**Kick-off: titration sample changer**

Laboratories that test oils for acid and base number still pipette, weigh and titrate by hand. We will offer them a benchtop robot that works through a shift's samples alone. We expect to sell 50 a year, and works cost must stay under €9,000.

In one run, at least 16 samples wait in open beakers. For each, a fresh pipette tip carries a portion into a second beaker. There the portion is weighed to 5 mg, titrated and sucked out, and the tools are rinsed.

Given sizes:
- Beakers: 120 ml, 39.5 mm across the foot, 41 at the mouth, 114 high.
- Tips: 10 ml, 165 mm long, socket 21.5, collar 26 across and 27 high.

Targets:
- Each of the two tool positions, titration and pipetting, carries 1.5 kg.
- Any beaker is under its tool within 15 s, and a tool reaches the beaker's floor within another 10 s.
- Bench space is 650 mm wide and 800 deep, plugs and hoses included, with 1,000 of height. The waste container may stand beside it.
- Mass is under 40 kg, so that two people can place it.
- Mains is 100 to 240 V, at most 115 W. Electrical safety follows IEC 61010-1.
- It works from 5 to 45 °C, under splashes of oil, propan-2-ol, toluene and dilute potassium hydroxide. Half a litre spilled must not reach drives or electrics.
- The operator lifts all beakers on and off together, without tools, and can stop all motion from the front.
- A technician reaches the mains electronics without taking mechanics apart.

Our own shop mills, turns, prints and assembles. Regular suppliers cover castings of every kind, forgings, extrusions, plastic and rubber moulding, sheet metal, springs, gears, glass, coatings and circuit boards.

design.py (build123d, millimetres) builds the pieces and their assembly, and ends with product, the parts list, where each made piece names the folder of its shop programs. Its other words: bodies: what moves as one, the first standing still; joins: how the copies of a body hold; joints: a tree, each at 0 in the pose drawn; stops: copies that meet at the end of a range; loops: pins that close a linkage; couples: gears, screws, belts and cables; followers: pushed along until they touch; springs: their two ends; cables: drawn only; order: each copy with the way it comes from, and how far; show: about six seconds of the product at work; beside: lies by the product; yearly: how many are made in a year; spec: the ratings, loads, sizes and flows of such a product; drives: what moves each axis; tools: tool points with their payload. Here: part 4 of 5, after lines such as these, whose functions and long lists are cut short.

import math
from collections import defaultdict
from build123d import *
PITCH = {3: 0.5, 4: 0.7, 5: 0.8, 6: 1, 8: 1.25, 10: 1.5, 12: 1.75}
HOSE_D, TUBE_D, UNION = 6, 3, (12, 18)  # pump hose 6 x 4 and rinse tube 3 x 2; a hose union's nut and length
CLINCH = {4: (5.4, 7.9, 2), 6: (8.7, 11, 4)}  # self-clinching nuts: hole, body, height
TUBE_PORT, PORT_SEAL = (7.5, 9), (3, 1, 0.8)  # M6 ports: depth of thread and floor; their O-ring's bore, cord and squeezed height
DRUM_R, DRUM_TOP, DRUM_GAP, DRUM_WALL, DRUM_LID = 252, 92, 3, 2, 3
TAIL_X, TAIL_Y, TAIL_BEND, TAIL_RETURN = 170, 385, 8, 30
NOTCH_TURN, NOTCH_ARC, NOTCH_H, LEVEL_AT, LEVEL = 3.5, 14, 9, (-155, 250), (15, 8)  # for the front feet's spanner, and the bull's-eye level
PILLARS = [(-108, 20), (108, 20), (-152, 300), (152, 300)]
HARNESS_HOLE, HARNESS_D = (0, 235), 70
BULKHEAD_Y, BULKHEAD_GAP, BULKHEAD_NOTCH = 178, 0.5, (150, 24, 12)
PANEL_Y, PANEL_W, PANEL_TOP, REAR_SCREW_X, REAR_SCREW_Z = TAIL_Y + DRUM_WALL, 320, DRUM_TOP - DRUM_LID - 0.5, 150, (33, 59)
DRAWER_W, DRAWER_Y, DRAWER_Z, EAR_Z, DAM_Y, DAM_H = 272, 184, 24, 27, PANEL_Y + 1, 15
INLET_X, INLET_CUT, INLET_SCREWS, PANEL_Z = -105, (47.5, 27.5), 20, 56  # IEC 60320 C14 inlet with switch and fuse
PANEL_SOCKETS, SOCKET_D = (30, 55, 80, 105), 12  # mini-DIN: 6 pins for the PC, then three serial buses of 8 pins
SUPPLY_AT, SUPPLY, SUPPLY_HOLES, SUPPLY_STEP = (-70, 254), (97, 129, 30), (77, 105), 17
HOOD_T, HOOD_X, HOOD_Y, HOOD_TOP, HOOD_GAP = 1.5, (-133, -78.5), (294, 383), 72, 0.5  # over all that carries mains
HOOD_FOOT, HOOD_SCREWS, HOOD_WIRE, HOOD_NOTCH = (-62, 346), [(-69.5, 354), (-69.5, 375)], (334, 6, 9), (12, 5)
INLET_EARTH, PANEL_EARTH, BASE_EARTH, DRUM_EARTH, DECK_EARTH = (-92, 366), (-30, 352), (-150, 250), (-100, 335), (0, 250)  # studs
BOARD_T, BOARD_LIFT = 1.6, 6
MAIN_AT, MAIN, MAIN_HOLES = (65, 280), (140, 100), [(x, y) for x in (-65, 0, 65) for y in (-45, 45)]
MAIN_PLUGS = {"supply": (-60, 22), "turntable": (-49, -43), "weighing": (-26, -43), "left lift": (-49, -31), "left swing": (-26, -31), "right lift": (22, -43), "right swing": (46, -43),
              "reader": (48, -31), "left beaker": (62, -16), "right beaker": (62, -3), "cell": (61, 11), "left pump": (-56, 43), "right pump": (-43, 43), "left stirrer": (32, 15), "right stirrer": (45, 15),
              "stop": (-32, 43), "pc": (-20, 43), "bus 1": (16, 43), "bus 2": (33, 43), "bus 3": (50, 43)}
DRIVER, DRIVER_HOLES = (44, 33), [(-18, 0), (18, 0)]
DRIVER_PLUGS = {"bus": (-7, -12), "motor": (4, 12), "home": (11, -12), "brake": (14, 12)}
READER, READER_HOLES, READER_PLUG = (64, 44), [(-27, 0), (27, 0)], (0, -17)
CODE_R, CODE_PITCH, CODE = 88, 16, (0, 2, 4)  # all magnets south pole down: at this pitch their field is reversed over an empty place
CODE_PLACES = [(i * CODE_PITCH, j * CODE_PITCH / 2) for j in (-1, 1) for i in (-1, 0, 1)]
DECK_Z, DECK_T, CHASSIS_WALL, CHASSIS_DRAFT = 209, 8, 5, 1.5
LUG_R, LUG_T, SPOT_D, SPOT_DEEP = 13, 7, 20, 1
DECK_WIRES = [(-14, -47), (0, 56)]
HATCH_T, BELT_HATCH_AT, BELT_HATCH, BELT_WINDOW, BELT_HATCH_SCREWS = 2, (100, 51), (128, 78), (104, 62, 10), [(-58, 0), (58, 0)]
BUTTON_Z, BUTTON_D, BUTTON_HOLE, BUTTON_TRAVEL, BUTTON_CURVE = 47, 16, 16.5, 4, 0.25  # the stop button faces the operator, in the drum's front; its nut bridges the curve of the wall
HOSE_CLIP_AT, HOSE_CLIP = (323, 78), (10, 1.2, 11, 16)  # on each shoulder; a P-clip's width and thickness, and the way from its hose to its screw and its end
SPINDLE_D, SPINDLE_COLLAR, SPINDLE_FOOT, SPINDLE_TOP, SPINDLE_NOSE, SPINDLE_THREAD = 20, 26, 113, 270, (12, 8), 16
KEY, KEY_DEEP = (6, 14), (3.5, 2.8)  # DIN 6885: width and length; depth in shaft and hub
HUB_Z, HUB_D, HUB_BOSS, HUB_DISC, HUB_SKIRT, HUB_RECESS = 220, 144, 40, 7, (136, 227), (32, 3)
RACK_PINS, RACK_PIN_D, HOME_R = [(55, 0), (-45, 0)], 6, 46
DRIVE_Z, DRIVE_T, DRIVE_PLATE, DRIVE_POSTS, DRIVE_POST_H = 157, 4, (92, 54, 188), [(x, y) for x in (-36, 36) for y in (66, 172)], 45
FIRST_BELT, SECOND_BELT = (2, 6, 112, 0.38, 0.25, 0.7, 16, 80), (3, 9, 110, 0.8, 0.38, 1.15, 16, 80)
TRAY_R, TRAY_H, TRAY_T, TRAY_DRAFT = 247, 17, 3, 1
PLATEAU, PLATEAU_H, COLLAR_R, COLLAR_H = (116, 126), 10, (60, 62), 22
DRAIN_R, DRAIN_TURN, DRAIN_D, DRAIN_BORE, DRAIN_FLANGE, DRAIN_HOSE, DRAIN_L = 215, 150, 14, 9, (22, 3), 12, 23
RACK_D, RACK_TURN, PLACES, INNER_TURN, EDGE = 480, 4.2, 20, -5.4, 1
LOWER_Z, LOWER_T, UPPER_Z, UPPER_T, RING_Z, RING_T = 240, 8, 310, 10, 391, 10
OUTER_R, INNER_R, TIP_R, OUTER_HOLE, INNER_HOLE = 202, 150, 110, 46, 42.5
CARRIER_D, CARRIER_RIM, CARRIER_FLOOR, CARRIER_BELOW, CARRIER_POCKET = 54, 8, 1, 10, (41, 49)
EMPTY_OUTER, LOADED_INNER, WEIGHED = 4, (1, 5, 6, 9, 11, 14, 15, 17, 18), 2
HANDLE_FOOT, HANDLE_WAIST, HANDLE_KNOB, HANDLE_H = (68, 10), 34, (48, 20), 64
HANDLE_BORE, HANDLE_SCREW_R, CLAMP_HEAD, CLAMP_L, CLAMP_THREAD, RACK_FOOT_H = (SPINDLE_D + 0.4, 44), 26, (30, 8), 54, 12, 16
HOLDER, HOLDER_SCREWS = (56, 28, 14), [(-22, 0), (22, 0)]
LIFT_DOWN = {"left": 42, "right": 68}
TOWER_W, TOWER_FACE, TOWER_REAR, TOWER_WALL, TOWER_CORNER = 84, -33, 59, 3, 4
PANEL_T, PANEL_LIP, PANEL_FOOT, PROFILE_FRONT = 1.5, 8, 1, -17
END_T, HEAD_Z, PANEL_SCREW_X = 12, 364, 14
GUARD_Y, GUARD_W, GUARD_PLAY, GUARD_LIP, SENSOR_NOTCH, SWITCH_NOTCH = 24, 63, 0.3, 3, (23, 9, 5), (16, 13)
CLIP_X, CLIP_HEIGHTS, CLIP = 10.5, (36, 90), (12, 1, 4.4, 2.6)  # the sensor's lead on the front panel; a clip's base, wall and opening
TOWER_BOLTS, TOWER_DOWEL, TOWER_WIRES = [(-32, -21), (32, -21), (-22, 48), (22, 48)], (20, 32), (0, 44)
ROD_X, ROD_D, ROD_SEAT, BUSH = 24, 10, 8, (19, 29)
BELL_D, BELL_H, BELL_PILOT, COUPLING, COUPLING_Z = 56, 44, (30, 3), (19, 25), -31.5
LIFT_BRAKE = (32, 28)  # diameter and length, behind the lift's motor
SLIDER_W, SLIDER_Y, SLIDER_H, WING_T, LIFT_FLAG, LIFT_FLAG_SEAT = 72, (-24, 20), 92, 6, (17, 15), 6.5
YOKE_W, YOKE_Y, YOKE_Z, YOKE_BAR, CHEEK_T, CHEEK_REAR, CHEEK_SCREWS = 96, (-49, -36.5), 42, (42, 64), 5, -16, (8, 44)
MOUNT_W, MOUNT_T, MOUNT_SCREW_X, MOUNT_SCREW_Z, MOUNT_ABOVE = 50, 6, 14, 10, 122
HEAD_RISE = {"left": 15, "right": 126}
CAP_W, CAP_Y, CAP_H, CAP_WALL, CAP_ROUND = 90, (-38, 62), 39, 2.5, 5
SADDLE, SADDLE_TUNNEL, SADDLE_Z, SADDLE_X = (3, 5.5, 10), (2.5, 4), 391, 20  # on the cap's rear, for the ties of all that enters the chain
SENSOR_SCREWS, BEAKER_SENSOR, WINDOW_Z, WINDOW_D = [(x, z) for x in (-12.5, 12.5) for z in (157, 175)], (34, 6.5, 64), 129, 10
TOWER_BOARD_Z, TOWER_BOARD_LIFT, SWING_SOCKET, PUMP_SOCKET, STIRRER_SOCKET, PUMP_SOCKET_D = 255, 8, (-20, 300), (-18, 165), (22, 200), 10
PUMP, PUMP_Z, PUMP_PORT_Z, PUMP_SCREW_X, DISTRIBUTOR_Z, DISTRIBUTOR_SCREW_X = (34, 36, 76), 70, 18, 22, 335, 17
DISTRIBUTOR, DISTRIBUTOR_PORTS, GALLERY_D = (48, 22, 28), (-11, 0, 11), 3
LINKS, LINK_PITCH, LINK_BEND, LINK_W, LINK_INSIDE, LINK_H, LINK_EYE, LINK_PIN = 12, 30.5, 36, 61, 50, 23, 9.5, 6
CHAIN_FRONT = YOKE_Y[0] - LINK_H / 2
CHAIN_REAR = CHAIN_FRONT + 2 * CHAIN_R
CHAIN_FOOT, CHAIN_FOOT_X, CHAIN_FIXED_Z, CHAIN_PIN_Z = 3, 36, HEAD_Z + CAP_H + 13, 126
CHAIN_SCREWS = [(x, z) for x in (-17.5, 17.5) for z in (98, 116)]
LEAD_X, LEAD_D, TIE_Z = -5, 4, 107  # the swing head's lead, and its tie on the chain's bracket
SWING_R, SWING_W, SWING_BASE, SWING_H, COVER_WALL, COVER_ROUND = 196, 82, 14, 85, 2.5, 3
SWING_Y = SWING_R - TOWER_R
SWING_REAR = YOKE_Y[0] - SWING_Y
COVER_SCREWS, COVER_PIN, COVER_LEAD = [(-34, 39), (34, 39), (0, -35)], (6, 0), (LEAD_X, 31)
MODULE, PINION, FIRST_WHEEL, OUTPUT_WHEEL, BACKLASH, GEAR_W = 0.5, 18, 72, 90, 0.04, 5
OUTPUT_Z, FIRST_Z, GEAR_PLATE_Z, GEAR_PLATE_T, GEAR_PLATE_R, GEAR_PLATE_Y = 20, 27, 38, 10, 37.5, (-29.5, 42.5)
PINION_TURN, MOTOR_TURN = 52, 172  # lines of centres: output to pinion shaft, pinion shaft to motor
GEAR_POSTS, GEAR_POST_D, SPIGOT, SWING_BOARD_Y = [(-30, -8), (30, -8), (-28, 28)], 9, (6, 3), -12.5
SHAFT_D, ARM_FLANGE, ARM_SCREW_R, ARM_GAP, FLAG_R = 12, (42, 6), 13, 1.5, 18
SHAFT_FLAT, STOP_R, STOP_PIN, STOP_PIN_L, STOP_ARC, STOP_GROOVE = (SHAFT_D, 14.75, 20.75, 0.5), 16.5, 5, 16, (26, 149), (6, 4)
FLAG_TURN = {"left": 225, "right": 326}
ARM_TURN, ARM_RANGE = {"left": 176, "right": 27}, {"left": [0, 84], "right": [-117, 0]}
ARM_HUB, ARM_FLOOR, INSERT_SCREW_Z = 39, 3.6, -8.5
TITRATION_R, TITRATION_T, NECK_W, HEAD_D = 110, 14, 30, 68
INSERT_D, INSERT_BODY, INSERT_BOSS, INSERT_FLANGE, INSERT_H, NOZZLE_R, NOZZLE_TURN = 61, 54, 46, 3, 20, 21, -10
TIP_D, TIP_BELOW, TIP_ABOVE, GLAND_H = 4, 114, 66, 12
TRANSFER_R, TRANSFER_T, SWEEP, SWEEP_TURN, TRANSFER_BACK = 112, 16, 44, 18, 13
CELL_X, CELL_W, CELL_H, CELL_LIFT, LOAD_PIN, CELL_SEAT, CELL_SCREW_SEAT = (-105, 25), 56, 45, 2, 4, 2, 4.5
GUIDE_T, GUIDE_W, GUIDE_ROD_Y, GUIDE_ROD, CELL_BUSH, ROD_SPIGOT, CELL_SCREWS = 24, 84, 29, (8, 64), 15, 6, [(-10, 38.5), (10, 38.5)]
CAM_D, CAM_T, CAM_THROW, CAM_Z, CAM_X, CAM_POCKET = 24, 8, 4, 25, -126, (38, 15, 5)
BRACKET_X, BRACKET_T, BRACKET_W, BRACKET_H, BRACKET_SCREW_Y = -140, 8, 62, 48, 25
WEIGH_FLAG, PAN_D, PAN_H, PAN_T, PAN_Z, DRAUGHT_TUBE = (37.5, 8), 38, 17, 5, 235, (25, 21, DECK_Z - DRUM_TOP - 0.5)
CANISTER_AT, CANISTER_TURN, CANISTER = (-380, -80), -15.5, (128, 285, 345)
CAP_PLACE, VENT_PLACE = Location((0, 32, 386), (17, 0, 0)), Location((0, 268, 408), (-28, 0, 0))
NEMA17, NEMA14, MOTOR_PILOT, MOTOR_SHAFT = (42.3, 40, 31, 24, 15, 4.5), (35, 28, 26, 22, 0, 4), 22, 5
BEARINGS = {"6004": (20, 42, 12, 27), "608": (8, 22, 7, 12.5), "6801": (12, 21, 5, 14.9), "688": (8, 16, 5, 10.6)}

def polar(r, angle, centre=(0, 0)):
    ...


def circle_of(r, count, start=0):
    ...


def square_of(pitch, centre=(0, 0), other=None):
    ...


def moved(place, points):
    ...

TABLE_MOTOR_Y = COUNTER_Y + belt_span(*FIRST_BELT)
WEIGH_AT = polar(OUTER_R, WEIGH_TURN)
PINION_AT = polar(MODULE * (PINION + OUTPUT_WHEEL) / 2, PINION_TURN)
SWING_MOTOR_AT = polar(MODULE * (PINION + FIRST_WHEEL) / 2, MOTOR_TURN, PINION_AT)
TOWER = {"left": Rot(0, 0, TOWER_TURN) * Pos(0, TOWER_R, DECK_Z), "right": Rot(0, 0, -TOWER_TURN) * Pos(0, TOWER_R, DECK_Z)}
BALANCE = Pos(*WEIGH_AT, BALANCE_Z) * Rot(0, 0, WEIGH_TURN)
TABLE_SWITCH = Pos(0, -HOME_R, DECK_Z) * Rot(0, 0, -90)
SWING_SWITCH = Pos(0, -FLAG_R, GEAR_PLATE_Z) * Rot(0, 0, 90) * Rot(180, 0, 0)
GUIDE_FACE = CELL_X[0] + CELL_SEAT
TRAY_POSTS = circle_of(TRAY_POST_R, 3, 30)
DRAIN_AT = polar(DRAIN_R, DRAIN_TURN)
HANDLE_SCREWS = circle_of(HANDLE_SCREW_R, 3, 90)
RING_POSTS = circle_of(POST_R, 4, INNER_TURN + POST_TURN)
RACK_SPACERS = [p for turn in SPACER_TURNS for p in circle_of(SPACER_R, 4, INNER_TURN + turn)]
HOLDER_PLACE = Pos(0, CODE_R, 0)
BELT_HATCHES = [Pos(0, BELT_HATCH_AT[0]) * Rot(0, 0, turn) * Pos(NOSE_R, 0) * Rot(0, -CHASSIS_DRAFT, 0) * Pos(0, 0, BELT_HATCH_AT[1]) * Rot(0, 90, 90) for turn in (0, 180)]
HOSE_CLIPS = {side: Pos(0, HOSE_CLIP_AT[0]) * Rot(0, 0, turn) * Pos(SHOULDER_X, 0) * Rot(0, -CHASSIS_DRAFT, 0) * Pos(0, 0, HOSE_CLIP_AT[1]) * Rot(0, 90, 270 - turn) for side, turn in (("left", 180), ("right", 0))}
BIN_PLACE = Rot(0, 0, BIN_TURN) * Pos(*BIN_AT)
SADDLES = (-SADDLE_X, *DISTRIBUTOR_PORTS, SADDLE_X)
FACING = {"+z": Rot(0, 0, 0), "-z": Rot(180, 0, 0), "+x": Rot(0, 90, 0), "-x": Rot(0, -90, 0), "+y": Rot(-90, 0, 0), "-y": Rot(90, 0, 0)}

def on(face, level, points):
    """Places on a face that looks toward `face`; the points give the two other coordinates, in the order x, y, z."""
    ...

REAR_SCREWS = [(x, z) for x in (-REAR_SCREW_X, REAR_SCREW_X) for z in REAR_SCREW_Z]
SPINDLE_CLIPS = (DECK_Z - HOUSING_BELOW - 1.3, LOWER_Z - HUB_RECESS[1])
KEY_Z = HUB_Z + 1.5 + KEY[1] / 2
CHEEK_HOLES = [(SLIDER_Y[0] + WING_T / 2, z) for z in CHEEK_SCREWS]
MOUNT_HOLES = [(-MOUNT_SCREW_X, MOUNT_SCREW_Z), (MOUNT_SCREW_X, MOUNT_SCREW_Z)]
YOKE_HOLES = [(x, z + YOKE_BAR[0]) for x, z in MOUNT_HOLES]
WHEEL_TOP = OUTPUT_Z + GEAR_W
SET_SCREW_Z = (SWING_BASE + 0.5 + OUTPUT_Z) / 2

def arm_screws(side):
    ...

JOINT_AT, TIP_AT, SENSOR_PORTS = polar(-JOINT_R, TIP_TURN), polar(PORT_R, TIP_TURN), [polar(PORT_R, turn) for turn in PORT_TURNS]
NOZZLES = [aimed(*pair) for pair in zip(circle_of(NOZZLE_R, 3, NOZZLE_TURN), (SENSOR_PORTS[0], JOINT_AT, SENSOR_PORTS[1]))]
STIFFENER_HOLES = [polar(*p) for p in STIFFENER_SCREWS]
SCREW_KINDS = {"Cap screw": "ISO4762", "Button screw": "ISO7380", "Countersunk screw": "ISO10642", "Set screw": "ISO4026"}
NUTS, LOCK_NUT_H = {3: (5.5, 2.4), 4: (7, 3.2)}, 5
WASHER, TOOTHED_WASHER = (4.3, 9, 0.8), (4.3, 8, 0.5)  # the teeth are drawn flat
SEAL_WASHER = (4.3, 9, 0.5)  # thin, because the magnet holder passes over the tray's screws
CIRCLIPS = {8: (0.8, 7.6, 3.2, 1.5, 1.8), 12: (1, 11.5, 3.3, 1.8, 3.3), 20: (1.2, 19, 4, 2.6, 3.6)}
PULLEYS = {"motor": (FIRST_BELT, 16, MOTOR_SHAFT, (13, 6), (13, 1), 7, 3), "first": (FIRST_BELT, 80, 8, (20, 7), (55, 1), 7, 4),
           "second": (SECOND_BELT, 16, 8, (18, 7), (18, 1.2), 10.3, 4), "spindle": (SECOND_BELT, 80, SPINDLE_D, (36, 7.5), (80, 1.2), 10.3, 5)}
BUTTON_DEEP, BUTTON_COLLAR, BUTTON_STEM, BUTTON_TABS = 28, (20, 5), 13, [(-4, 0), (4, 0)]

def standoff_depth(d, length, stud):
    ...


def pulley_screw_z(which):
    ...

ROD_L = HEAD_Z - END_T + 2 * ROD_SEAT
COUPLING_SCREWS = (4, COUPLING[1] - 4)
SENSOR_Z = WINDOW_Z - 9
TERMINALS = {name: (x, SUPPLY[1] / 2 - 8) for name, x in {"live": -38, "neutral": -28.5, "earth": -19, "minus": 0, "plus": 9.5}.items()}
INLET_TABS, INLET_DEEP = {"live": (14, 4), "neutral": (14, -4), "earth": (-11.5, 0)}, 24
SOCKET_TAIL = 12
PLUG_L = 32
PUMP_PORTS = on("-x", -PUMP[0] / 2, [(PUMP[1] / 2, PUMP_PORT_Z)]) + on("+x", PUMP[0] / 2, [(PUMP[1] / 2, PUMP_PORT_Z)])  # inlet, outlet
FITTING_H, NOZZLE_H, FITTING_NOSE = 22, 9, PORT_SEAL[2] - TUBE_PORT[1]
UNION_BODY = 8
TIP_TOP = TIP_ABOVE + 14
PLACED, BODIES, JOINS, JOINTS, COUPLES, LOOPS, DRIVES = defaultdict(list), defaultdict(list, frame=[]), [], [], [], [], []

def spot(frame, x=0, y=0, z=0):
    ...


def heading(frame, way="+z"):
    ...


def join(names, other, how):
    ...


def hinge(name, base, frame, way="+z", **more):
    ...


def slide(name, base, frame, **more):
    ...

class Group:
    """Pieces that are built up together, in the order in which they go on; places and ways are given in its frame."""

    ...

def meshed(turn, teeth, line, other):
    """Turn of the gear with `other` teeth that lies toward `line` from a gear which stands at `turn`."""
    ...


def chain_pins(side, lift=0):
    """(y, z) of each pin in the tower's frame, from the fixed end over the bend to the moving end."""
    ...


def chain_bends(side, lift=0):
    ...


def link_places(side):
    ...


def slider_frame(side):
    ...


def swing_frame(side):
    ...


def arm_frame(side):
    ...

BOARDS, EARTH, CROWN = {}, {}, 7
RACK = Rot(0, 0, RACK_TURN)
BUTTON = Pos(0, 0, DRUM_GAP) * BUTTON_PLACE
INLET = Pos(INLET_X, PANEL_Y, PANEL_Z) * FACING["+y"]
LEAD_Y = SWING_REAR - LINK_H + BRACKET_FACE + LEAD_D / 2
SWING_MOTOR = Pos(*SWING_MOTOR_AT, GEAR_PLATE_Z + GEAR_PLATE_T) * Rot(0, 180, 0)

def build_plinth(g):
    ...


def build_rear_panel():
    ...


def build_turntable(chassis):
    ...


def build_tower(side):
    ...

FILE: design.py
def build_swing_head(side):
    lift, swing, middle, rotor = (f"{side} {name}" for name in ("lift", "swing", "pinion shaft", "swing rotor"))
    turn = FLAG_TURN[side]
    pinion_turn = meshed(turn, OUTPUT_WHEEL, PINION_TURN, PINION)
    motor_turn = meshed(pinion_turn, FIRST_WHEEL, MOTOR_TURN, PINION)
    output, pinion = Rot(0, 0, turn), Pos(*PINION_AT) * Rot(0, 0, pinion_turn)
    g = Group(f"{side} swing head", swing_frame(side), lift)
    base = g.put("Swing base")
    low_ring = g.bearing("6801", Pos(0, 0, SWING_BASE - 5), "+z", swing)[1]
    join([g.put("Shaft seal", way="-z", travel=10), g.put("Pinion bush", Pos(*PINION_AT, SWING_BASE - 4), travel=10)], base, "press")

    o = Group(f"{side} output shaft", swing_frame(side) * output, swing)
    shaft = o.put("Swing shaft")
    join(o.put("Pin 5x16", Pos(-STOP_R, 0, STOP_GROOVE[1] - 1 - STOP_PIN_L), "-z", 12), shaft, "press")
    g.fit(o, "-z", 50)
    join(low_ring, shaft, "press")

    w = Group(f"{side} output wheel", swing_frame(side) * output, swing)
    wheel = w.put("Output wheel")
    join(w.put("Pin 2.5x12", Pos(FLAG_R, 0, OUTPUT_Z), travel=10), wheel, "press")
    g.fit(w, travel=35)
    g.screws("Set screw M3x4", [output * p for p in on("+x", SHAFT_D / 2 + 3.5, [(0, SET_SCREW_Z)])], swing)
    g.put("Circlip 12", output * Pos(0, 0, WHEEL_TOP), travel=20, body=swing)

    s = Group(f"{side} pinion", swing_frame(side) * pinion, middle)
    pinion_shaft, first = s.put("Pinion shaft"), s.put("First wheel", Pos(0, 0, FIRST_Z), travel=20)
    join(first, pinion_shaft, "press")
    g.fit(s, travel=35)
    g.put_all("Gear post", [Pos(*p, SWING_BASE) for p in GEAR_POSTS])

    t = Group(f"{side} gear plate", swing_frame(side), lift)
    plate = t.put("Gear plate", Pos(0, 0, GEAR_PLATE_Z))
    join(t.bearing("688", Pos(0, 0, GEAR_PLATE_Z), "-z", swing)[0], plate, "press")
    join(t.put("Pinion bush", Pos(*PINION_AT, GEAR_PLATE_Z), "-z", 10), plate, "press")
    motor = t.stepper(14, SWING_MOTOR, rotor, "+z")
    t.screws("Cap screw M3x10", on("-z", GEAR_PLATE_Z + 3.5, square_of(NEMA14[2], SWING_MOTOR_AT)))
    motor_pinion = t.put("Motor pinion", Pos(*SWING_MOTOR_AT, FIRST_Z - 1) * Rot(0, 0, motor_turn), "-z", 10, rotor)
    join(motor_pinion, motor[1], "press")
    t.switch(SWING_SWITCH)
    g.fit(t, travel=30)
    g.screws("Cap screw M3x45", on("+z", GEAR_PLATE_Z + GEAR_PLATE_T, GEAR_POSTS))
    BOARDS[swing] = g.board("Driver board", Pos(0, SWING_BOARD_Y, GEAR_PLATE_Z + GEAR_PLATE_T), DRIVER_HOLES)

    c = Group(f"{side} cover", swing_frame(side), lift)
    cover = c.put("Swing cover", Pos(0, 0, SWING_BASE))
    join(c.put_all("Insert M3", on("-z", SWING_BASE, COVER_SCREWS) + on("+z", SWING_H, [COVER_PIN]), travel=6), cover, "press")  # melted in
    c.put("Tube pin", Pos(*COVER_PIN, SWING_H), travel=6)
    g.fit(c, travel=SWING_H)
    g.screws("Cap screw M3x12", on("-z", 5.5, COVER_SCREWS))

    rise = HEAD_RISE[side]
    g.put({"left": "Mounting plate", "right": "Riser plate"}[side], Pos(0, SWING_REAR + MOUNT_T, -rise) * FACING["-y"], "+y", 10)
    g.screws("Countersunk screw M5x16", on("+y", SWING_REAR + MOUNT_T, [(x, SWING_BASE / 2) for x, _ in MOUNT_HOLES]))
    bracket = g.put("Chain bracket", Pos(0, CHAIN_FRONT - SWING_Y, CHAIN_PIN_Z) * Rot(180, 0, 0), "-y", 10)
    g.screws("Button screw M4x28", on("-y", SWING_REAR - LINK_H, CHAIN_SCREWS))
    join(g.put("Cable tie", Pos(LEAD_X, LEAD_Y, TIE_Z) * Rot(180, 0, 0), in_place="tied"), bracket, "tie")
    yoke = Pos(0, -SWING_Y, -rise - YOKE_BAR[0])
    g.put("Yoke", yoke, "+y", 15)
    g.screws("Countersunk screw M5x12", [yoke * p for p in on("+y", YOKE_Y[1], YOKE_HOLES)])

    hinge(swing, lift, swing_frame(side), range=ARM_RANGE[side], **({"after": {lift: LIFT_DOWN[side]}} if side == "right" else {}))  # the transfer arm passes over the left head
    hinge(middle, lift, swing_frame(side) * Pos(*PINION_AT, FIRST_Z))
    hinge(rotor, lift, swing_frame(side) * Pos(*SWING_MOTOR_AT, FIRST_Z))
    COUPLES.append({"follows": middle, "drive": swing, "ratio": -OUTPUT_WHEEL / PINION, "between": [pinion_shaft, wheel]})
    COUPLES.append({"follows": rotor, "drive": middle, "ratio": -FIRST_WHEEL / PINION, "between": [motor_pinion, first]})
    DRIVES.append({"joint": swing, "by": motor, "rated": 0.8, "peak": 1.5, "speed": 55})
    return g


def build_arm(side):
    g = Group(f"{side} arm", arm_frame(side), f"{side} swing")
    if side == "left":
        head = Pos(TITRATION_R, 0, 0)
        g.put("Titration arm")
        g.put("Head insert", head, travel=25)
        g.screws("Set screw M3x6", on("-y", -INSERT_BODY / 2 - 6, [(TITRATION_R, INSERT_SCREW_Z)]))
        g.put_all("Spray nozzle", [head * place for place in NOZZLES], travel=30)
        gland, tip = g.step([g.copy("Suction gland", head * Pos(*TIP_AT)), g.copy("Suction tip", head * Pos(*TIP_AT), "suction tip")], travel=TIP_BELOW + 5)
        slide("suction tip", g.body, g.frame * head * Pos(*TIP_AT), range=[GLAND_H - TIP_ABOVE, TIP_BELOW], holds_by=[gland, tip], comes_out=True)
    else:
        g.put("Transfer arm")
        g.put("Arm stiffener", travel=10)
        g.screws("Cap screw M3x12", on("-z", -6, STIFFENER_HOLES))
        g.put("Tip adapter", Pos(TRANSFER_R, 0, -TRANSFER_T), "-z", 20)
        g.sealed("Tube fitting", [Pos(TRANSFER_R, 0, 0)])
    return g


def fit_carriage(g, side):
    lift = f"{side} lift"
    t = Group(side, slider_frame(side) * Pos(0, 0, YOKE_Z), lift)
    t.steps = g.steps
    t.fit(build_swing_head(side), "-y", 40)
    t.screws("Countersunk screw M3x12", on("+x", YOKE_W / 2, CHEEK_HOLES) + on("-x", -YOKE_W / 2, CHEEK_HOLES))
    t.fit(build_arm(side), "-z", 30)
    t.frame = arm_frame(side)
    seats = on("-z", ARM_GAP - ARM_FLANGE[1] - 1 - ARM_FLOOR, arm_screws(side))
    t.put_all("Washer M4", seats, travel=10, body=f"{side} swing")
    t.screws("Cap screw M4x10", [place * Pos(0, 0, WASHER[2]) for place in seats], f"{side} swing")
    t.frame = TOWER[side]
    bodies = ["frame", *(f"{side} link {k + 1}" for k in range(LINKS)), lift]
    for place, link in zip(link_places(side), bodies[1:]):
        t.put("Chain link", place, body=link, in_place="opened")  # its cheeks spring over the pins of the link before
    for k, (pin, bend) in enumerate(zip(chain_pins(side), chain_bends(side))):  # each run hangs on its own end, and they meet at the crown
        at, limits = TOWER[side] * Pos(0, *pin), [-4 - bend, LINK_BEND + 4 - bend]
        if k < CROWN:
            hinge(bodies[k + 1], bodies[k], at, "+x", range=limits, limp=True)
        elif k > CROWN:
            hinge(bodies[k], bodies[k + 1], at, "-x", range=limits, limp=True)
        else:
            LOOPS.append({"between": bodies[k:k + 2], "at": spot(at), "axis": heading(at, "+x")})


def build_rack():
    g = Group("rack", RACK, "turntable")
    lower = g.put("Lower rack plate", Pos(0, 0, LOWER_Z))
    code = HOLDER_PLACE * Pos(0, 0, LOWER_Z - HOLDER[2])
    holder = g.put("Magnet holder", code, "-z", 10)
    join(g.put_all("Code magnet", [code * Pos(*CODE_PLACES[k]) for k in CODE], "-z", 10), holder, "glue")
    g.screws("Countersunk screw M4x20", on("+z", LOWER_Z + LOWER_T, moved(HOLDER_PLACE, HOLDER_SCREWS)))
    g.put("Rack handle", Pos(0, 0, LOWER_Z + LOWER_T))
    g.screws("Countersunk screw M4x16", on("-z", LOWER_Z, HANDLE_SCREWS))
    g.put_all("Rack spacer", [Pos(*p, LOWER_Z + LOWER_T) for p in RACK_SPACERS])
    g.put_all("Rack foot", [Pos(*p, LOWER_Z - RACK_FOOT_H) for p in RACK_SPACERS], "-z", 10)
    g.screws("Countersunk screw M4x35", on("-z", LOWER_Z - RACK_FOOT_H, RACK_SPACERS))
    body = lambda k: "weighed beaker" if k == WEIGHED else "turntable"
    carriers = g.step([g.copy("Beaker carrier", Pos(*p, LOWER_Z + LOWER_T), body(k)) for k, p in enumerate(circle_of(OUTER_R, PLACES))], travel=20)
    join([name for k, name in enumerate(carriers) if k != WEIGHED], lower, "rests")

    u = Group("rack top", RACK, "turntable")
    u.put("Upper rack plate", Pos(0, 0, UPPER_Z))
    u.put_all("Ring post", [Pos(*p, UPPER_Z + UPPER_T) for p in RING_POSTS])
    u.screws("Countersunk screw M4x20", on("-z", UPPER_Z, RING_POSTS))
    g.fit(u)
    g.screws("Countersunk screw M4x20", on("+z", UPPER_Z + UPPER_T, RACK_SPACERS))
    g.put("Tip ring", Pos(0, 0, RING_Z))
    g.screws("Countersunk screw M4x20", on("+z", RING_Z + RING_T, RING_POSTS))

    outer = [(k, p) for k, p in enumerate(circle_of(OUTER_R, PLACES)) if k != EMPTY_OUTER]
    for (k, _), name in zip(outer, g.step([g.copy("Beaker", Pos(*p, LOWER_Z + LOWER_T + CARRIER_FLOOR), body(k)) for k, p in outer])):
        join(name, carriers[k], "rests")
    join(g.put_all("Beaker", [Pos(*circle_of(INNER_R, PLACES, INNER_TURN)[k], LOWER_Z + LOWER_T) for k in LOADED_INNER], travel=100), lower, "rests")
    slide("weighed beaker", "turntable", RACK * Pos(*circle_of(OUTER_R, PLACES)[WEIGHED], LOWER_Z), range=[0, PAN_Z + 2 * CAM_THROW - LOWER_Z - LOWER_T + CARRIER_BELOW], lifts_off=True)
    return g


def build():
    g = Group("robot")
    drum_top = build_plinth(g)
    chassis = Group("chassis")
    chassis.put("Chassis", Pos(0, 0, DRUM_TOP))
    EARTH["chassis"] = chassis.earth_stud("Countersunk screw M4x20", on("-z", DECK_Z - DECK_T + SPOT_DEEP, [DECK_EARTH])[0], DECK_T - SPOT_DEEP, 0)
    build_turntable(chassis)
    for side in TOWER:
        tower = build_tower(side)
        fit_carriage(tower, side)
        chassis.fit(tower, travel=115)
        chassis.screws("Cap screw M6x16", on("-z", DECK_Z - DECK_T + SPOT_DEEP, moved(TOWER[side], TOWER_BOLTS)))
    hatches = [Pos(0, 0, DRUM_TOP) * place for place in BELT_HATCHES]
    chassis.put_all("Belt hatch", hatches, travel=40)
    chassis.screws("Button screw M4x8", [place * Pos(*p, HATCH_T) for place in hatches for p in BELT_HATCH_SCREWS])
    clips = [Pos(0, 0, DRUM_TOP) * place for place in HOSE_CLIPS.values()]
    chassis.put_all("Hose clip", clips, travel=15)
    chassis.put_all("Washer M4", [place * Pos(0, 0, 2 * HOSE_CLIP[1]) for place in clips], travel=10)
    chassis.screws("Button screw M4x8", [place * Pos(0, 0, 2 * HOSE_CLIP[1] + WASHER[2]) for place in clips])
    g.fit(chassis)
    g.screws("Cap screw M6x20", on("+z", DRUM_TOP + LUG_T, PILLARS))
    join(g.put("Level", Pos(*LEVEL_AT, DRUM_TOP), travel=15), drum_top, "glue")
    g.fit(build_rear_panel(), "+y", DAM_Y - DRAWER_Y + 15)
    g.screws("Button screw M4x8", on("+y", PANEL_Y, REAR_SCREWS))
    g.switch(TABLE_SWITCH)
    BOARDS["reader"] = g.board("Reader board", HOLDER_PLACE * Pos(0, 0, DECK_Z), READER_HOLES)
    g.put_all("Tray standoff", [Pos(*p, DECK_Z) for p in TRAY_POSTS], travel=10)

    tray = Group("tray", Pos(0, 0, DECK_Z))
    join(tray.put("Drip tray"), tray.put("Drain nipple", Pos(*DRAIN_AT), "-z", 10), "weld")
    g.fit(tray, travel=75)
    g.put_all("Tray washer", on("+z", DECK_Z + PLATEAU_H + TRAY_T, TRAY_POSTS), travel=10)
    g.screws("Button screw M4x8", on("+z", DECK_Z + PLATEAU_H + TRAY_T + SEAL_WASHER[2], TRAY_POSTS))
    join(g.put("Pedestal pan", Pos(*WEIGH_AT, PAN_Z), travel=25, body="pedestal"), "Pedestal stem-1", "rests")

    hub = Group("hub", RACK, "turntable")
    disc = hub.put("Hub", Pos(0, 0, HUB_Z))
    join(hub.put_all("Pin 6x14", [Pos(*p, LOWER_Z - HUB_DISC) for p in RACK_PINS], travel=10) + [hub.put("Pin 2.5x24", Pos(0, -HOME_R, LOWER_Z - 24), travel=30)], disc, "press")
    g.put_all("Hub key", [RACK * place for place in on("+x", SPINDLE_D / 2 - KEY_DEEP[0], [(0, KEY_Z)])], travel=6, body="turntable")
    g.fit(hub, travel=65)
    g.put("Circlip 20", Pos(0, 0, SPINDLE_CLIPS[1]), travel=45, body="turntable")
    g.fit(build_rack(), travel=50)
    g.put("Clamp screw", Pos(0, 0, LOWER_Z + LOWER_T + HANDLE_H), travel=160, body="turntable")
    join(g.put("Tip bin", BIN_PLACE * Pos(0, 0, DRUM_TOP), travel=DAM_H + 5), drum_top, "rests")

    can = Group("canister", Pos(*CANISTER_AT) * Rot(0, 0, CANISTER_TURN))
    can.steps = g.steps
    can.step([can.copy("Canister", Location()), can.copy("Canister cap", CAP_PLACE), can.copy("Vent cap", VENT_PLACE), can.copy("Vent spout", VENT_PLACE)], "-x")
    return g.steps


ORDER = build()


# ---------------------------------------------------------------- cables and tubes


def via(frame, *points, body="frame"):
    return [[body, spot(frame, *p)] for p in points]


def plug(board, at, out=18, body="frame"):
    return via(BOARDS[board], (*at, 0.5), (*at, out / 2), (*at, out), body=body)


def cable(d, finish, *parts):
    return {"d": d, "finish": finish, "through": [point for part in parts for point in part]}


def twin(*parts, pins=(1, 0)):
    """Two twisted pairs side by side: a motor's two phases, or a switch's supply and its signal. They start `pins` to both sides of the plug's middle."""
    points = [point for part in parts for point in part]
    apart = [pins] * 2 + [(0.85, 0)] * len(points)
    return [cable(1.6, colour, [[body, [x + side * dx, y + side * dy, z]] for (body, (x, y, z)), (dx, dy) in zip(points, apart)]) for colour, side in (("red plastic", -1), ("blue plastic", 1))]


def in_chain(side, x, first=1, last=LINKS):
    return [via(TOWER[side] * place, (x, 0, LINK_PITCH / 2), body=f"{side} link {k + 1}")[0] for k, place in enumerate(link_places(side))][first - 1:last]


def into_chain(side, saddle, d, x):
    """Through the tie on its saddle, and the opening over the chain's foot, to its place x in the chain."""
    y = CAP_Y[1] + SADDLE[1] + d / 2
    return via(TOWER[side], (saddle, y, SADDLE_Z - 3), (saddle, y, SADDLE_Z + 3)) + via(TOWER[side] * Pos(0, CHAIN_REAR, CHAIN_FIXED_Z), *[(saddle + share * (x - saddle), *p) for share, p in ((0.1, (25, -7.5)), (0.35, (12, 2)), (0.65, (3, 13)), (0.9, (0, 28)))])


WORLD, GREY, GREEN, BLACK = Location(), "light grey plastic", "green plastic", "black rubber"


def from_drawer(board, at, x, y):
    """From a plug up through the hole in the drum's top, where (x, y) is its place, in a loop that lets the drawer come right out."""
    (px, py, _), (hx, hy), u, z = spot(BOARDS[board], *at), HARNESS_HOLE, x / 3, 69 + y / 4
    start = [(px + 8, py + 12, 62), (px + 32, py + 16, z), (px + 42, py - 8, z), (px + 18, 294 + u, z)] if py > MAIN_AT[1] + 30 else [(px - 13, py + (285 - py) / 6, 64)]
    return plug(board, at) + via(WORLD, *start, (-55, 285 + u, z), (-98 - u, 268, z), (-98 - u, 228, z), (-62, 216 - u, z),
                                 (hx + x - 15, hy + y - 2, 72), (hx + x, hy + y, DRUM_TOP - 4), (hx + x, hy + y, DRUM_TOP + 10))


def from_main(name, x, y):
    return from_drawer("main", MAIN_PLUGS[name], x, y)


def to_balance(board, at, x, *loop):
    """From a plug through the bulkhead's notch, where x is its place, in a loop like those above; `loop` lengthens it."""
    (px, py, _), x = spot(BOARDS[board], *at), BULKHEAD_NOTCH[0] + x
    return plug(board, at) + via(WORLD, (px - 8, py + 8, 61), *loop, (62, 315, 68), (92, 356, 70), (130, 325, 68), (137, 262, 56), (x, 215, 34), (x, 194, 20), (x, BULKHEAD_Y + 5, 18), (x, BULKHEAD_Y - 2, 17), (x - 7, BULKHEAD_Y - 7, 17), (120, BULKHEAD_Y - 6, 17), (102, BULKHEAD_Y - 6, 17))


def up_tower(side, name, x, y):
    """From the main board round the lift motor into the tower; (x, y) is its place in the hole."""
    inward = 1 if side == "left" else -1
    x0, y0 = TOWER_WIRES[0] + x, TOWER_WIRES[1] + y
    return from_main(name, 2 * x - 15 * inward, 2 * y + 10) + via(TOWER[side], (50 * inward + x, y, -80), (32 * inward + x, 44 + y, -62), (x0, y0, -28), (x0, y0, -DECK_T), (x0, y0, END_T))


def tower_cables(side):
    tower, head, lift, swing = TOWER[side], swing_frame(side), f"{side} lift", f"{side} swing"
    bus, motor, home = (DRIVER_PLUGS[k] for k in ("bus", "motor", "home"))
    (sx, sz), (px, pz), (rx, rz), inner = SWING_SOCKET, PUMP_SOCKET, STIRRER_SOCKET, TOWER_REAR - SOCKET_TAIL
    (mx, my), floor, clipped = SWING_MOTOR_AT, END_T + 1.5, TOWER_FACE + PANEL_T + CLIP[1] + CLIP[3] / 2
    return [
        cable(4, GREY, up_tower(side, lift, 0, 4.5), via(tower, (-4, 44, 90), (-7, 32, 190), (-7, 29, 226)), plug(lift, bus, 8)[::-1]),
        cable(4, GREY, up_tower(side, swing, -4.5, 0), via(tower, (-14, 40, 90), (-25, 34, 200), (sx - 6, 31, sz - 45), (sx - 4, 29, sz - 18), (sx, inner - 10, sz - 2), (sx, inner, sz))),
        *twin(plug(lift, motor, 10), via(tower, (12, 30, 256), (12, 31, 200), (8, 42, 70), (4.5, 44, END_T), (4.5, 44, -DECK_T), (4, 44, -40), (0, 36, -70), (0, NEMA17[0] / 2, -BELL_H - 35))),
        cable(2, BLACK, plug(lift, DRIVER_PLUGS["brake"], 10), via(tower, (16, 30, 256), (16, 31, 200), (9, 45, 70), (4.5, 47.3, END_T), (4.5, 47.3, -DECK_T), (4, 47, -40), (0, 42, -76), (0, 28, -96),
                                                                   (0, LIFT_BRAKE[0] / 2, -BELL_H - NEMA17[1] - LIFT_BRAKE[1] / 2))),
        *twin(plug(lift, home, 10), via(tower, (20, 31, 256), (24, 34, 310), (17, 31, HEAD_Z - 14), (17, 25, HEAD_Z - 8), (17, LIFT_FLAG[1] + 3.2, HEAD_Z - 7)), pins=(2, 0)),
        *twin(up_tower(side, f"{side} beaker", 2, -5), via(tower, (6, 37, 19), (17, 33, 16), (SENSOR_NOTCH[0], GUARD_Y + 3, floor), (SENSOR_NOTCH[0], GUARD_Y - 3, floor), (30, 14, floor), *[(35, y, floor) for y in (7, 2, -3, -9, -15)],
                                                           (30, -24, floor), (18, -28, 16), *[(CLIP_X, clipped, z) for z in (24, 30, 42, 84, 96, SENSOR_Z)]), pins=(0, 2)),
        cable(2.5, BLACK, up_tower(side, f"{side} stirrer", 0, 0), via(tower, (8, 38, 90), (rx - 2, 31, rz - 20), (rx, inner - 9, rz - 2), (rx, inner, rz))),
        cable(2.5, BLACK, up_tower(side, f"{side} pump", -2, -5), via(tower, (-8, 36, 90), (px + 2, 30, pz - 20), (px, inner - 9, pz - 2), (px, inner, pz))),
        cable(3.5, BLACK, via(tower, (px, TOWER_REAR + PLUG_L, pz), (px, TOWER_REAR + PLUG_L + 12, pz - 4), (px, 112, pz - 40), (-8, 110, PUMP_Z - 10), (0, 104, PUMP_Z - 36), (0, TOWER_REAR + PUMP[1] / 2 + 14, PUMP_Z - 40))),
        cable(LEAD_D, GREY, via(tower, (sx, TOWER_REAR + PLUG_L, sz), (sx, TOWER_REAR + PLUG_L + 14, sz + 6), (sx, 110, sz + 36), (sx, 94, HEAD_Z - 4), (sx, 76, HEAD_Z + 9)), into_chain(side, SADDLES[0], LEAD_D, LEAD_X), in_chain(side, LEAD_X, 2),
              via(head, (LEAD_X, LEAD_Y + 2, 122), (LEAD_X, LEAD_Y, TIE_Z + 3), (LEAD_X, LEAD_Y, TIE_Z - 3), (LEAD_X, 33, 92), (LEAD_X, 30.8, 83), (LEAD_X, 21, 79.3), (LEAD_X, 5, 79.3), (-6, -10, 79.3), (-7, -20.5, 76), body=lift), plug(swing, bus, 10, lift)[::-1]),
        *twin(plug(swing, motor, 8, lift), via(head, (mx + 7, 1.5, 69), (mx + 5, my - NEMA14[0] / 2, 71), body=lift)),
        *twin(plug(swing, home, 10, lift), via(head, (11, -29, 69), (11, -33.5, 62), (11, -33.5, 42), (10, -30, 33), (6, -24, 31), (3.25, -22.5, 31), body=lift), pins=(2, 0)),
    ]


EARTH_LOOP = [polar(12, way * a, (-25 - 24 * k, 238 + 28 * way)) for k, way in enumerate((-1, 1, -1, 1)) for a in range(0, 181, 45)] + [(-109, 215), (-114, 200)]


def plinth_cables():
    bus, motor, home = (DRIVER_PLUGS[k] for k in ("bus", "motor", "home"))
    supply = lambda name: via(Pos(*SUPPLY_AT, DRAWER_Z) * Pos(*TERMINALS[name]), (0, 0, 19.5), (0, 8, 24), (0, 18, 26))
    tab = lambda name: via(INLET * Pos(*INLET_TABS[name]), (0, 0, -INLET_DEEP - 7), (0, 0, -INLET_DEEP - 14))
    earth = lambda stud, k=0: via(EARTH[stud][k], (17, 0, 2.15), (24, 0, 4))
    hx, hy = HARNESS_HOLE
    return [
        cable(2.5, "brown plastic", tab("live"), supply("live")[::-1]),
        cable(2.5, "blue plastic", tab("neutral"), supply("neutral")[::-1]),
        cable(2.5, GREEN, tab("earth"), via(WORLD, (-117, 338, 49), (-114, 339, 36)), earth("inlet")[::-1]),
        cable(2.5, GREEN, earth("panel"), via(WORLD, (-66, 335, 29), (HOOD_X[1], HOOD_WIRE[0], 28.5), (-89, 339, 32), (-92, 342, 41), (-90, 337, 49)), supply("earth")[::-1]),
        # The earth wire from drawer to base plate has the longest loop of all, so that it is never the one that goes taut
        cable(2.5, GREEN, earth("panel", 1), via(WORLD, (-13, 318, 42), (-13, 295, 55), *[(x, y, 57) for x, y in EARTH_LOOP], (-128, 194, 56), (-141, 206, 38)), earth("base")[::-1]),
        cable(2.5, GREEN, earth("base", 1), via(WORLD, (-146, 281, 34), (-142, 285, 64), (-130, 296, 80)), earth("drum")[::-1]),
        cable(2.5, GREEN, earth("base", 2), via(WORLD, (-160, 216, 34), (-152, 208, 64), (-120, 205, 80), (-62, 226, 80), (hx - 38, hy - 8, 79), (hx - 25, hy - 8, DRUM_TOP - 4), (hx - 25, hy - 8, DRUM_TOP + 10), (0, 232, 140), (30, 236, 172), (34, 247, 189)), earth("chassis")[::-1]),
        *[cable(2.5, colour, supply(name), via(WORLD, (-30, 330, 60 + dy)), plug("main", (MAIN_PLUGS["supply"][0], MAIN_PLUGS["supply"][1] + dy))[::-1]) for name, colour, dy in (("plus", "red plastic", 2), ("minus", "black plastic", -2))],
        *[cable(4, GREY, plug("main", MAIN_PLUGS[name]), via(WORLD, (x, 216, 70)), plug(name, bus)[::-1]) for name, x in (("turntable", 19), ("weighing", 58))],
        *[cable(3, GREY, plug("main", MAIN_PLUGS[name], 14), via(WORLD, (x, TAIL_Y - 38, PANEL_Z - 1), (x, PANEL_Y - SOCKET_TAIL, PANEL_Z))) for name, x in zip(("pc", "bus 1", "bus 2", "bus 3"), PANEL_SOCKETS)],
        *twin(from_drawer("turntable", motor, -6, -24), via(WORLD, (hx - 5, hy - 24, 120), (0, 200, 175), (0, 184, 191), (0, TABLE_MOTOR_Y + NEMA17[0] / 2, 192))),
        *twin(from_drawer("turntable", home, -14, -22), via(WORLD, (hx - 22, hy - 30, 114), (-60, 170, 140), (-66, 60, 165), (-50, -25, 182), (-18, -47, 192),
                                                    (*DECK_WIRES[0], DECK_Z - 4), (-11, -49, DECK_Z + 4), (-3.25, -51, DECK_Z + 6)), pins=(2, 0)),
        cable(2.5, BLACK, from_main("reader", 12, -22), via(WORLD, (60, 175, 140), (62, 70, 172), (20, 54, 184), (2, 56, 194), (*DECK_WIRES[1], DECK_Z - 3), (0, 61, DECK_Z + 3), (0, CODE_R + READER_PLUG[1] - 3, DECK_Z + 4), (0, CODE_R + READER_PLUG[1], DECK_Z + 5.5))),
        *[cable(1.6, colour, [[body, [u + x / 4, v, w]] for body, (u, v, w) in to_balance("main", MAIN_PLUGS["stop"], 8, (20, 262, 66), (50, 250, 68))
                                + via(WORLD, (60, 165, 18), (-20, 125, 20), (-62, 40, 20), (-58, -60, 20), (-24, -150, 26))],
                via(BUTTON, (x, 0, -BUTTON_DEEP - 25), (x, 0, -BUTTON_DEEP - 13), (x, 0, -BUTTON_DEEP - 5)))
          for colour, (x, _) in zip(("red plastic", "blue plastic"), BUTTON_TABS)],
        *twin(to_balance("weighing", motor, 4), via(WORLD, (30, 140, 28), (-18, 75, 48)), via(BALANCE, (BRACKET_X - 35, 38, CAM_Z), (BRACKET_X - 35, NEMA17[0] / 2, CAM_Z))),
        *twin(to_balance("weighing", home, 0), via(WORLD, (50, 142, 24)), via(BALANCE, (GUIDE_FACE + 6, 56, 8), (GUIDE_FACE + 6, WEIGH_FLAG[0] + 6.5, 5)), pins=(2, 0)),
        *twin(to_balance("main", (MAIN_PLUGS["cell"][0], MAIN_PLUGS["cell"][1] - 2), -4), via(WORLD, (86, 166, 26), (86, 159, 46)), via(BALANCE, (-30, CELL_W / 2 + 14, 28), (-30, CELL_W / 2, 28), body="weighing lift"), pins=(0, 1)),
    ]

def tubes():
    left, right, teal, white = TOWER["left"], TOWER["right"], "#b9d6d6 plastic", "#f0f0ec plastic"
    head, top = arm_frame("left") * Pos(TITRATION_R, 0), DISTRIBUTOR_Z - 5 + DISTRIBUTOR[2] + FITTING_H
    rear, union = TOWER_REAR + DISTRIBUTOR[1] / 2, DISTRIBUTOR_Z - 5 - UNION_BODY - UNION[1]
    port = lambda tower, k: via(tower * Pos(0, TOWER_REAR, PUMP_Z) * PUMP_PORTS[k], (0, 0, UNION[1] - 4), (0, 0, UNION[1] + 6))
    clip = lambda side: via(Pos(0, 0, DRUM_TOP) * HOSE_CLIPS[side] * Pos(-HOSE_CLIP[2], 0, HOSE_D / 2 + HOSE_CLIP[1]), *[(0, y if side == "left" else -y, 0) for y in (12, 4, -4, -12)])
    down = lambda nozzle: via(head * nozzle, (-3, 0, 45), (0, 0, NOZZLE_H + 12), (0, 0, NOZZLE_H), body="left swing")
    free = lambda *points: via(left, *points, body="left lift")
    # The free arcs bow forward, and are long enough for the whole swing at any height of lift and suction tip
    rinse = [(1, 1, NOZZLES[0], [(-18, -109, 531), (-62, -142, 490), (-102, -133, 445), (-129, -100, 393)]),
             (7, 7, NOZZLES[1], [(-15, -112, 529), (-59, -142, 490), (-91, -139, 445), (-102, -122, 394)]),
             (12, 20, NOZZLES[2], [(4, -111, 522), (-30, -131, 477), (-58, -111, 426), (-83, -73, 378)])]
    lines = []
    for saddle, (lane, x, nozzle, arc) in zip(DISTRIBUTOR_PORTS, rinse):
        out = via(left * link_places("left")[8], (x, 2, -10), (x, 10.5, 0), (x, 19, 12), body="left link 9")
        lines.append(cable(TUBE_D, teal, via(left, (saddle, rear, top)), into_chain("left", saddle, TUBE_D, lane), in_chain("left", lane, 2, 6), in_chain("left", (lane + x) / 2, 7, 7), out, free(*arc), down(nozzle)))
    over = via(left * link_places("left")[6], (17, 7.5, -4), (15, 17.5, 14), body="left link 7") + via(left, (2, -56, 592), body="left link 8")
    return lines + [
        cable(HOSE_D, white, port(right, 0), via(WORLD, (30, 373, 295), (-10, 385, 292)), via(left, (52, 106, 100), (40, 110, 135), (40, 108, 220), (24, 106, 325), (SADDLE_X, 94, 356), (SADDLE_X, 77, 372)),
              into_chain("left", SADDLE_X, HOSE_D, 17), in_chain("left", 17, 2, 6), over, free((-31, -129, 581), (-64, -161, 542), (-85, -145, 496), (-97, -88, 437)),
              via(head, (*TIP_AT, TIP_TOP + 20), (*TIP_AT, TIP_TOP - 4), body="suction tip")),
        cable(HOSE_D, white, port(left, 1), via(left, (58, 77, 96), (65, 77, 118), (48, 77, 195), (16, 73, 255), (2, rear, union - 22), (0, rear, union - 6), (0, rear, union + 4))),
        # These three hoses pass the plinth at its sides, clear of the mains inlet, and end where the lab's rinse bottle and waste container are set; the tray's falls all the way, to a container below the bench
        cable(DRAIN_HOSE + 4, white, via(WORLD, (*DRAIN_AT, DECK_Z - DRAIN_L), (*DRAIN_AT, DECK_Z - DRAIN_L - 14), (-187, 127, 128), (-190, 175, 106), (-194, 235, 80), (-196, 295, 38), (-196, 365, 13), (-196, 450, 8))),
        cable(HOSE_D, white, port(left, 0), via(left, (-57, 77, 80), (-63, 76, 58)), via(WORLD, (-144, 335, 215)), clip("left"), via(WORLD, (-150, 335, 130), (-174, 338, 104), (-179, 348, 55), (-179, 380, 10), (-179, 450, HOSE_D / 2))),
        cable(HOSE_D, white, port(right, 1), via(WORLD, (157, 340, 301), (208, 334, 313), (266, 330, 304), (292, 330, 287), (296, 331, 267), (274, 333, 246), (215, 334, 230), (160, 334, 216)),
              clip("right"), via(WORLD, (150, 335, 130), (174, 338, 104), (179, 348, 55), (179, 380, 10), (179, 450, HOSE_D / 2))),
    ]


# ---------------------------------------------------------------- pieces

PALE, RACK_GREY, TEAL, DARK = "#d5d7d3 paint", "#c6c5bb plastic", "#3a7f92", "#232321"
ALUMINIUM, SHEET, STAINLESS, ACETAL = "aluminium 6061-T6", "aluminium 5052-H32", "stainless steel 303", "acetal (POM)"


def made(material, finish, *names, **more):
    return {name: {"folder": name.lower().replace(" ", "_"), "material": material, "finish": finish, **more} for name in names}


def sold(name, material, finish, grams, *threads, **more):
    return {"bought": name, "material": material, "finish": finish, "grams": grams, **({"threads": list(threads)} if threads else {}), **more}


def thread(d, place, length, male=False, pitch=None):
    return {"male": male, "d": d, "pitch": pitch or PITCH[d], "from": spot(place), "to": spot(place, z=-length)}


def threads(d, places, length):
    return [thread(d, place, length) for place in places]


def stepper_pieces(size, sizes, name, grams):
    return {f"Stepper {size}": sold(name, "laminated steel", "black paint", grams, *threads(3, on("+z", 0, square_of(sizes[2])), sizes[5])),
            f"Stepper {size} shaft": sold(name, STAINLESS, "ground steel", 4)}


def pulley_piece(which, profile, grams):
    belt, teeth, bore, hub, _, _, screw = PULLEYS[which]
    return sold(f"timing pulley {profile}, {teeth} teeth, {belt[1]} mm belt, bore {bore}, one set screw", "aluminium 6061", "aluminium", grams,
                *threads(screw, on("+x", hub[0] / 2, [(0, pulley_screw_z(which))]), (hub[0] - bore) / 2))


def belt_piece(belt, grams):
    pitch, width, teeth, *_ = belt
    return sold(f"timing belt round-tooth {pitch} mm, {width} wide, endless, {pitch * teeth} long, {teeth} teeth", "rubber", "black rubber", grams, flexible=True)


def standoff_piece(d, length, stud, grams):
    flats = f"{NUTS[d][0]} across flats, brass"
    if stud:
        return sold(f"male-female hexagon standoff M{d} x {length} + {stud}, {flats}", "brass", "brass", grams, thread(d, Pos(0, 0, -1.5 * PITCH[d]), stud - 1.5 * PITCH[d], True), thread(d, Pos(0, 0, length), standoff_depth(d, length, stud)))
    return sold(f"hexagon standoff M{d} x {length}, female-female, {flats}", "brass", "brass", grams, thread(d, Pos(0, 0, length), length))


CHAIN, SCREW_SET, CAN = "energy chain 50 x 18, pitch 30.5, bend radius 48", "lead screw Tr12 x 3 with flanged nut, ends machined", "canister 10 l with cap and vent"
PUMP_SOCKET_NAME, TIP_SET = "panel socket M8, 3 pins, 60 V, 3 A, with nut", "suction tip 4 x 194, PTFE, with a union nut for hose 6 x 4, sliding in an M8 friction gland"
STIRRER_SOCKET_NAME = "panel socket M8, 4 pins, 30 V, 3 A, with nut"
STOP_BUTTON = "emergency stop button 16 mm, 30 mm head, twist release, 1 NC, gold contacts, for walls to 8 mm, IP65"

PIECES = {
    **made("steel DC01", "zinc steel", "Base plate", "Drive plate"),
    **made(SHEET, PALE, "Drum wall", "Drum top", "Tail side", "Bulkhead", "Rear panel", "Belt hatch", "Tower hatch", "Front panel"),
    **made(SHEET, "aluminium", "Cable guard", "Mains hood"),
    **made("aluminium A356", PALE, "Chassis"),
    **made("aluminium 6063-T6", PALE, "Tower profile"),
    **made(ALUMINIUM, "aluminium", "Pillar", "Spindle housing", "Countershaft housing", "Balance plate", "Cell carrier", "Cam motor plate", "Pedestal foot", "Pedestal lid",
           "Tower head", "Motor bell", "Slider", "Gear plate", "Gear post"),
    **made(ALUMINIUM, PALE, "Hub", "Magnet holder", "Tower foot", "Draught tube"),
    **made("stainless steel 316", "stainless steel", "Pedestal stem", "Pedestal pan"),
    **made(ALUMINIUM, f"{DARK} paint", "Yoke", "Mounting plate", "Swing base"),
    **made("mild steel S235", f"{DARK} paint", "Riser plate"),
    **made(ALUMINIUM, f"{DARK} paint", "Short knob", "Long knob", threads=[thread(4, Pos(0, 0, -1.2), 3.8, True)]),
    **made(STAINLESS, "stainless steel", "Spindle", threads=[thread(8, Pos(0, 0, SPINDLE_TOP), SPINDLE_THREAD)]),
    **made(STAINLESS, "stainless steel", "Countershaft", "Swing shaft", "Pinion shaft"),
    **made(ALUMINIUM, "aluminium", "Pedestal cup", threads=[thread(5, Pos(0, 0, -1.6), 5.4, True)]),
    **made("stainless steel 304", "stainless steel", "Pedestal spring"),
    **made(STAINLESS, "stainless steel", "Tube pin", threads=[thread(3, Pos(0, 0, -1), 3, True)]),
    **made("hardened shaft steel", "ground steel", "Carrier rod"),
    **made("brass C360", "brass", "Output wheel", "First wheel", "Motor pinion"),
    **made("stainless steel 304", "#d9dbd8 paint", "Tip stripper"),
    **made("rubber NBR", "black rubber", "Buffer"),
    **made("PP", RACK_GREY, "Drip tray", "Drain nipple", "Lower rack plate", "Upper rack plate", "Tip ring"),
    **made("PP", f"{DARK} plastic", "Titration arm", "Arm stiffener"),
    **made("PP", f"{DARK} plastic", "Transfer arm", threads=[thread(10, Pos(TRANSFER_R, 0, 0), TRANSFER_T)]),
    **made(ACETAL, "#e8e8e2 plastic", "Rack spacer", "Rack foot", "Ring post", "Lift cam"),
    **made(ACETAL, f"{DARK} plastic", "Beaker carrier"),
    **made(ACETAL, f"{TEAL} plastic", "Rack handle"),
    **made("PTFE", "#f0f0ec plastic", "Head insert", "Distributor"),
    **made("PP", "#dcdcd6 plastic", "Tip adapter", threads=[thread(10, Pos(0, 0, TRANSFER_T), TRANSFER_T - 2.5, True)]),
    **made("PA12", f"{TEAL} paint", "Tower cap", "Swing cover"),
    **made("FR4", "green plastic", "Main board", "Driver board", "Reader board"),
    **{name: {"bought": f"{SCREW_KINDS[name.rsplit(' ', 1)[0]]} {name.split()[-1]}"} for name in PLACED if name.rsplit(" ", 1)[0] in SCREW_KINDS},
    **{name: {"bought": f"ISO2338 {name[4:]}"} for name in PLACED if name.startswith("Pin ")},
    **{f"Nut M{d}": {"bought": f"ISO4032 M{d}"} for d in NUTS},
    **{f"Bearing {code} {ring}": {"bought": f"BEARING {code}"} for code in BEARINGS for ring in ("inner", "outer")},
    **{f"Circlip {d}": sold(f"shaft circlip DIN 471 {d} x {t}, groove {groove} x {t + 0.1:.1f}", "spring steel", "blackened spring steel", round(d * t / 20, 1), flexible=True) for d, (t, groove, *_) in CIRCLIPS.items()},
    **{f"Button screw {size}": {"bought": f"ISO7380 {size}", "finish": "stainless steel"} for size in ("M3x4", "M3x5", "M3x6", "M4x8", "M4x28")},
    **{f"Countersunk screw {size}": {"bought": f"ISO10642 {size}", "finish": "stainless steel"} for size in ("M4x16", "M4x20", "M4x35")},
    "Clinch standoff": {"bought": f"STANDOFF M3x{DRUM_WALL + BOARD_LIFT}"},
    "Port seal": {"bought": f"ORING {PORT_SEAL[0]}x{PORT_SEAL[1]}", "material": "rubber FKM"},
    "Clamp screw": sold("captive knurled thumb screw M8 x 54, waisted shank, head 30 x 8", "brass, nickel plated", "nickel", 62, thread(8, Pos(0, 0, CLAMP_THREAD - CLAMP_L), CLAMP_THREAD, True)),
    "Level": sold("bull's-eye spirit level 15 x 8, 10 minutes of arc", "acrylic", "clear", 1.5),
    "Cable clip": sold("self-adhesive cable clip 12 x 12, for 4 x 2.5", "PA66", "black plastic", 0.3),
    "Stop button": sold(STOP_BUTTON, "brass, nickel plated", "nickel", 18, thread(BUTTON_D, Pos(), BUTTON_DEEP / 2, True, 1)),
    "Stop button head": sold(STOP_BUTTON, "PA6", "#c0281e plastic", 6),
    "Stop button nut": sold(STOP_BUTTON, "brass, nickel plated", "nickel", 2.5, thread(BUTTON_D, Pos(0, 0, 3), 3, False, 1)),
    **{f"Clinch nut M{d}": {"bought": f"CLINCH M{d}"} for d in CLINCH},
    "Lock nut M4": {"bought": "ISO10511 M4"},
    "Toothed washer": sold("serrated lock washer M4, DIN 6798 A, for earthing", "stainless spring steel", "stainless steel", 0.2),
    "Washer M4": {"bought": "ISO7089 M4"},
    "Tray washer": sold("flat sealing washer M4, 4.3 x 9 x 0.5, PTFE", "PTFE", "#f0f0ec plastic", 0.05),
    "Harness grommet": sold("rubber grommet for a 70 mm hole, 70 x 64, 3 mm panel", "rubber", "black rubber", 10, flexible=True),
    "Cable tie": sold("cable tie 2.5 x 100, nylon, 80 N", "PA66", "black plastic", 0.3, flexible=True),
    "Tube tie": sold("cable tie 2.5 x 60, nylon, 80 N", "PA66", "black plastic", 0.2, flexible=True),
    "Hose tie": sold("cable tie 2.5 x 120, nylon, 80 N", "PA66", "black plastic", 0.3, flexible=True),
    "Hose clip": sold("nylon P-clip 6 mm, 10 wide, M4, black", "PA6", "black plastic", 0.65, flexible=True),
    "Insert M3": {"bought": "INSERT M3x4"},
    "Code magnet": {"bought": "MAGNET 6x3"},
    "Hub key": sold("parallel key DIN6885 A 6 x 6 x 14, steel C45", "steel C45", "bright steel", 3.6),
    "Levelling foot": sold("levelling foot, fixed base M6 x 20, base 20, 40 kg", "zinc steel", "black plastic", 6.8, thread(6, Pos(0, 0, 20), 20, True)),
    "Board standoff": standoff_piece(3, BOARD_LIFT, 6, 1.4),
    "Tower standoff": standoff_piece(3, TOWER_BOARD_LIFT, 0, 1.3),
    "Tray standoff": standoff_piece(4, PLATEAU_H, 8, 3.5),
    "Drive post": standoff_piece(4, DRIVE_POST_H, 0, 12),
    "Balance spacer": sold("aluminium round spacer M4 x 5, plain, outside 8", "aluminium", "aluminium", 0.5),
    "Guide rod": sold(f"linear shaft {ROD_D} h6 x {ROD_L}, hardened, hard chromed and ground to size over the chrome, ends chamfered", "hardened shaft steel", "chrome", 227),
    "Ball bush 8": sold("linear ball bush 8 x 15 x 45, long, 431 N", "bearing steel", "ground steel", 31),
    "Ball bush 10": sold("linear ball bush 10 x 19 x 29, stainless, with two wipers, 372 N", "stainless steel 420", "stainless steel", 30),
    "Pinion bush": sold("sintered bronze bush 4 x 8 x 4", "sintered bronze SINT-A50, oil-soaked", "bronze, brass-coloured", 1),
    "Shaft seal": sold("rotary shaft seal 12 x 22 x 7, type A, nbr", "rubber", "black rubber", 4.1),
    **stepper_pieces(17, NEMA17, "hybrid stepper motor NEMA 17, 40 long, flat on the shaft, 0.42 N m, 1.7 A", 276),
    **stepper_pieces("17 braked", NEMA17, "hybrid stepper motor NEMA 17, 40 long, flat on the shaft, 0.42 N m, 1.7 A, with a spring-applied brake 32 x 28 at its rear, 24 V, 0.1 N m", 376),
    **stepper_pieces(14, NEMA14, "hybrid stepper motor NEMA 14, 28 long, 0.12 N m, 1 A", 126),
    "Motor pulley": pulley_piece("motor", "GT2", 3.3),
    "First pulley": pulley_piece("first", "GT2", 52),
    "Second pulley": pulley_piece("second", "HTD 3M", 7),
    "Spindle pulley": pulley_piece("spindle", "HTD 3M", 155),
    "First belt": belt_piece(FIRST_BELT, 1.7),
    "Second belt": belt_piece(SECOND_BELT, 7),
    "Lead screw": sold(SCREW_SET, STAINLESS, "stainless steel", 260),
    "Lead screw nut": sold(SCREW_SET, ACETAL, "white plastic", 9),
    "Coupling": sold("flexible shaft coupling 5 to 8, 19 x 25, 1 N m", "aluminium", "aluminium", 14, *threads(4, on("+x", COUPLING[0] / 2, [(0, z) for z in COUPLING_SCREWS]), 5.5)),
    "Chain link": sold(CHAIN, "PA6-GF30", f"{DARK} plastic", 14),
    "Chain foot": sold(CHAIN, "PA6-GF30", f"{DARK} plastic", 13),
    "Chain bracket": sold(CHAIN, "PA6-GF30", f"{DARK} plastic", 25),
    "Home switch": sold("optical slot switch 5 V, slot 4", "PC", "black plastic", 2),
    "Beaker sensor": sold("infrared distance sensor 5 V, 20 to 150, beam 10 degrees, pulse-width output", "PC", "black plastic", 18, *threads(3, on("-y", 0, SENSOR_SCREWS), 5.5)),
    "Weighing cell": sold("force-compensation weighing cell 400 g, 1 mg, 24 V, serial", "aluminium", "aluminium", 900,
                          thread(5, Pos(0, 0, CELL_LIFT + CELL_H + LOAD_PIN), 9), *threads(4, on("-x", CELL_X[0], [(y, z + CELL_LIFT) for y, z in CELL_SCREWS]), 9)),
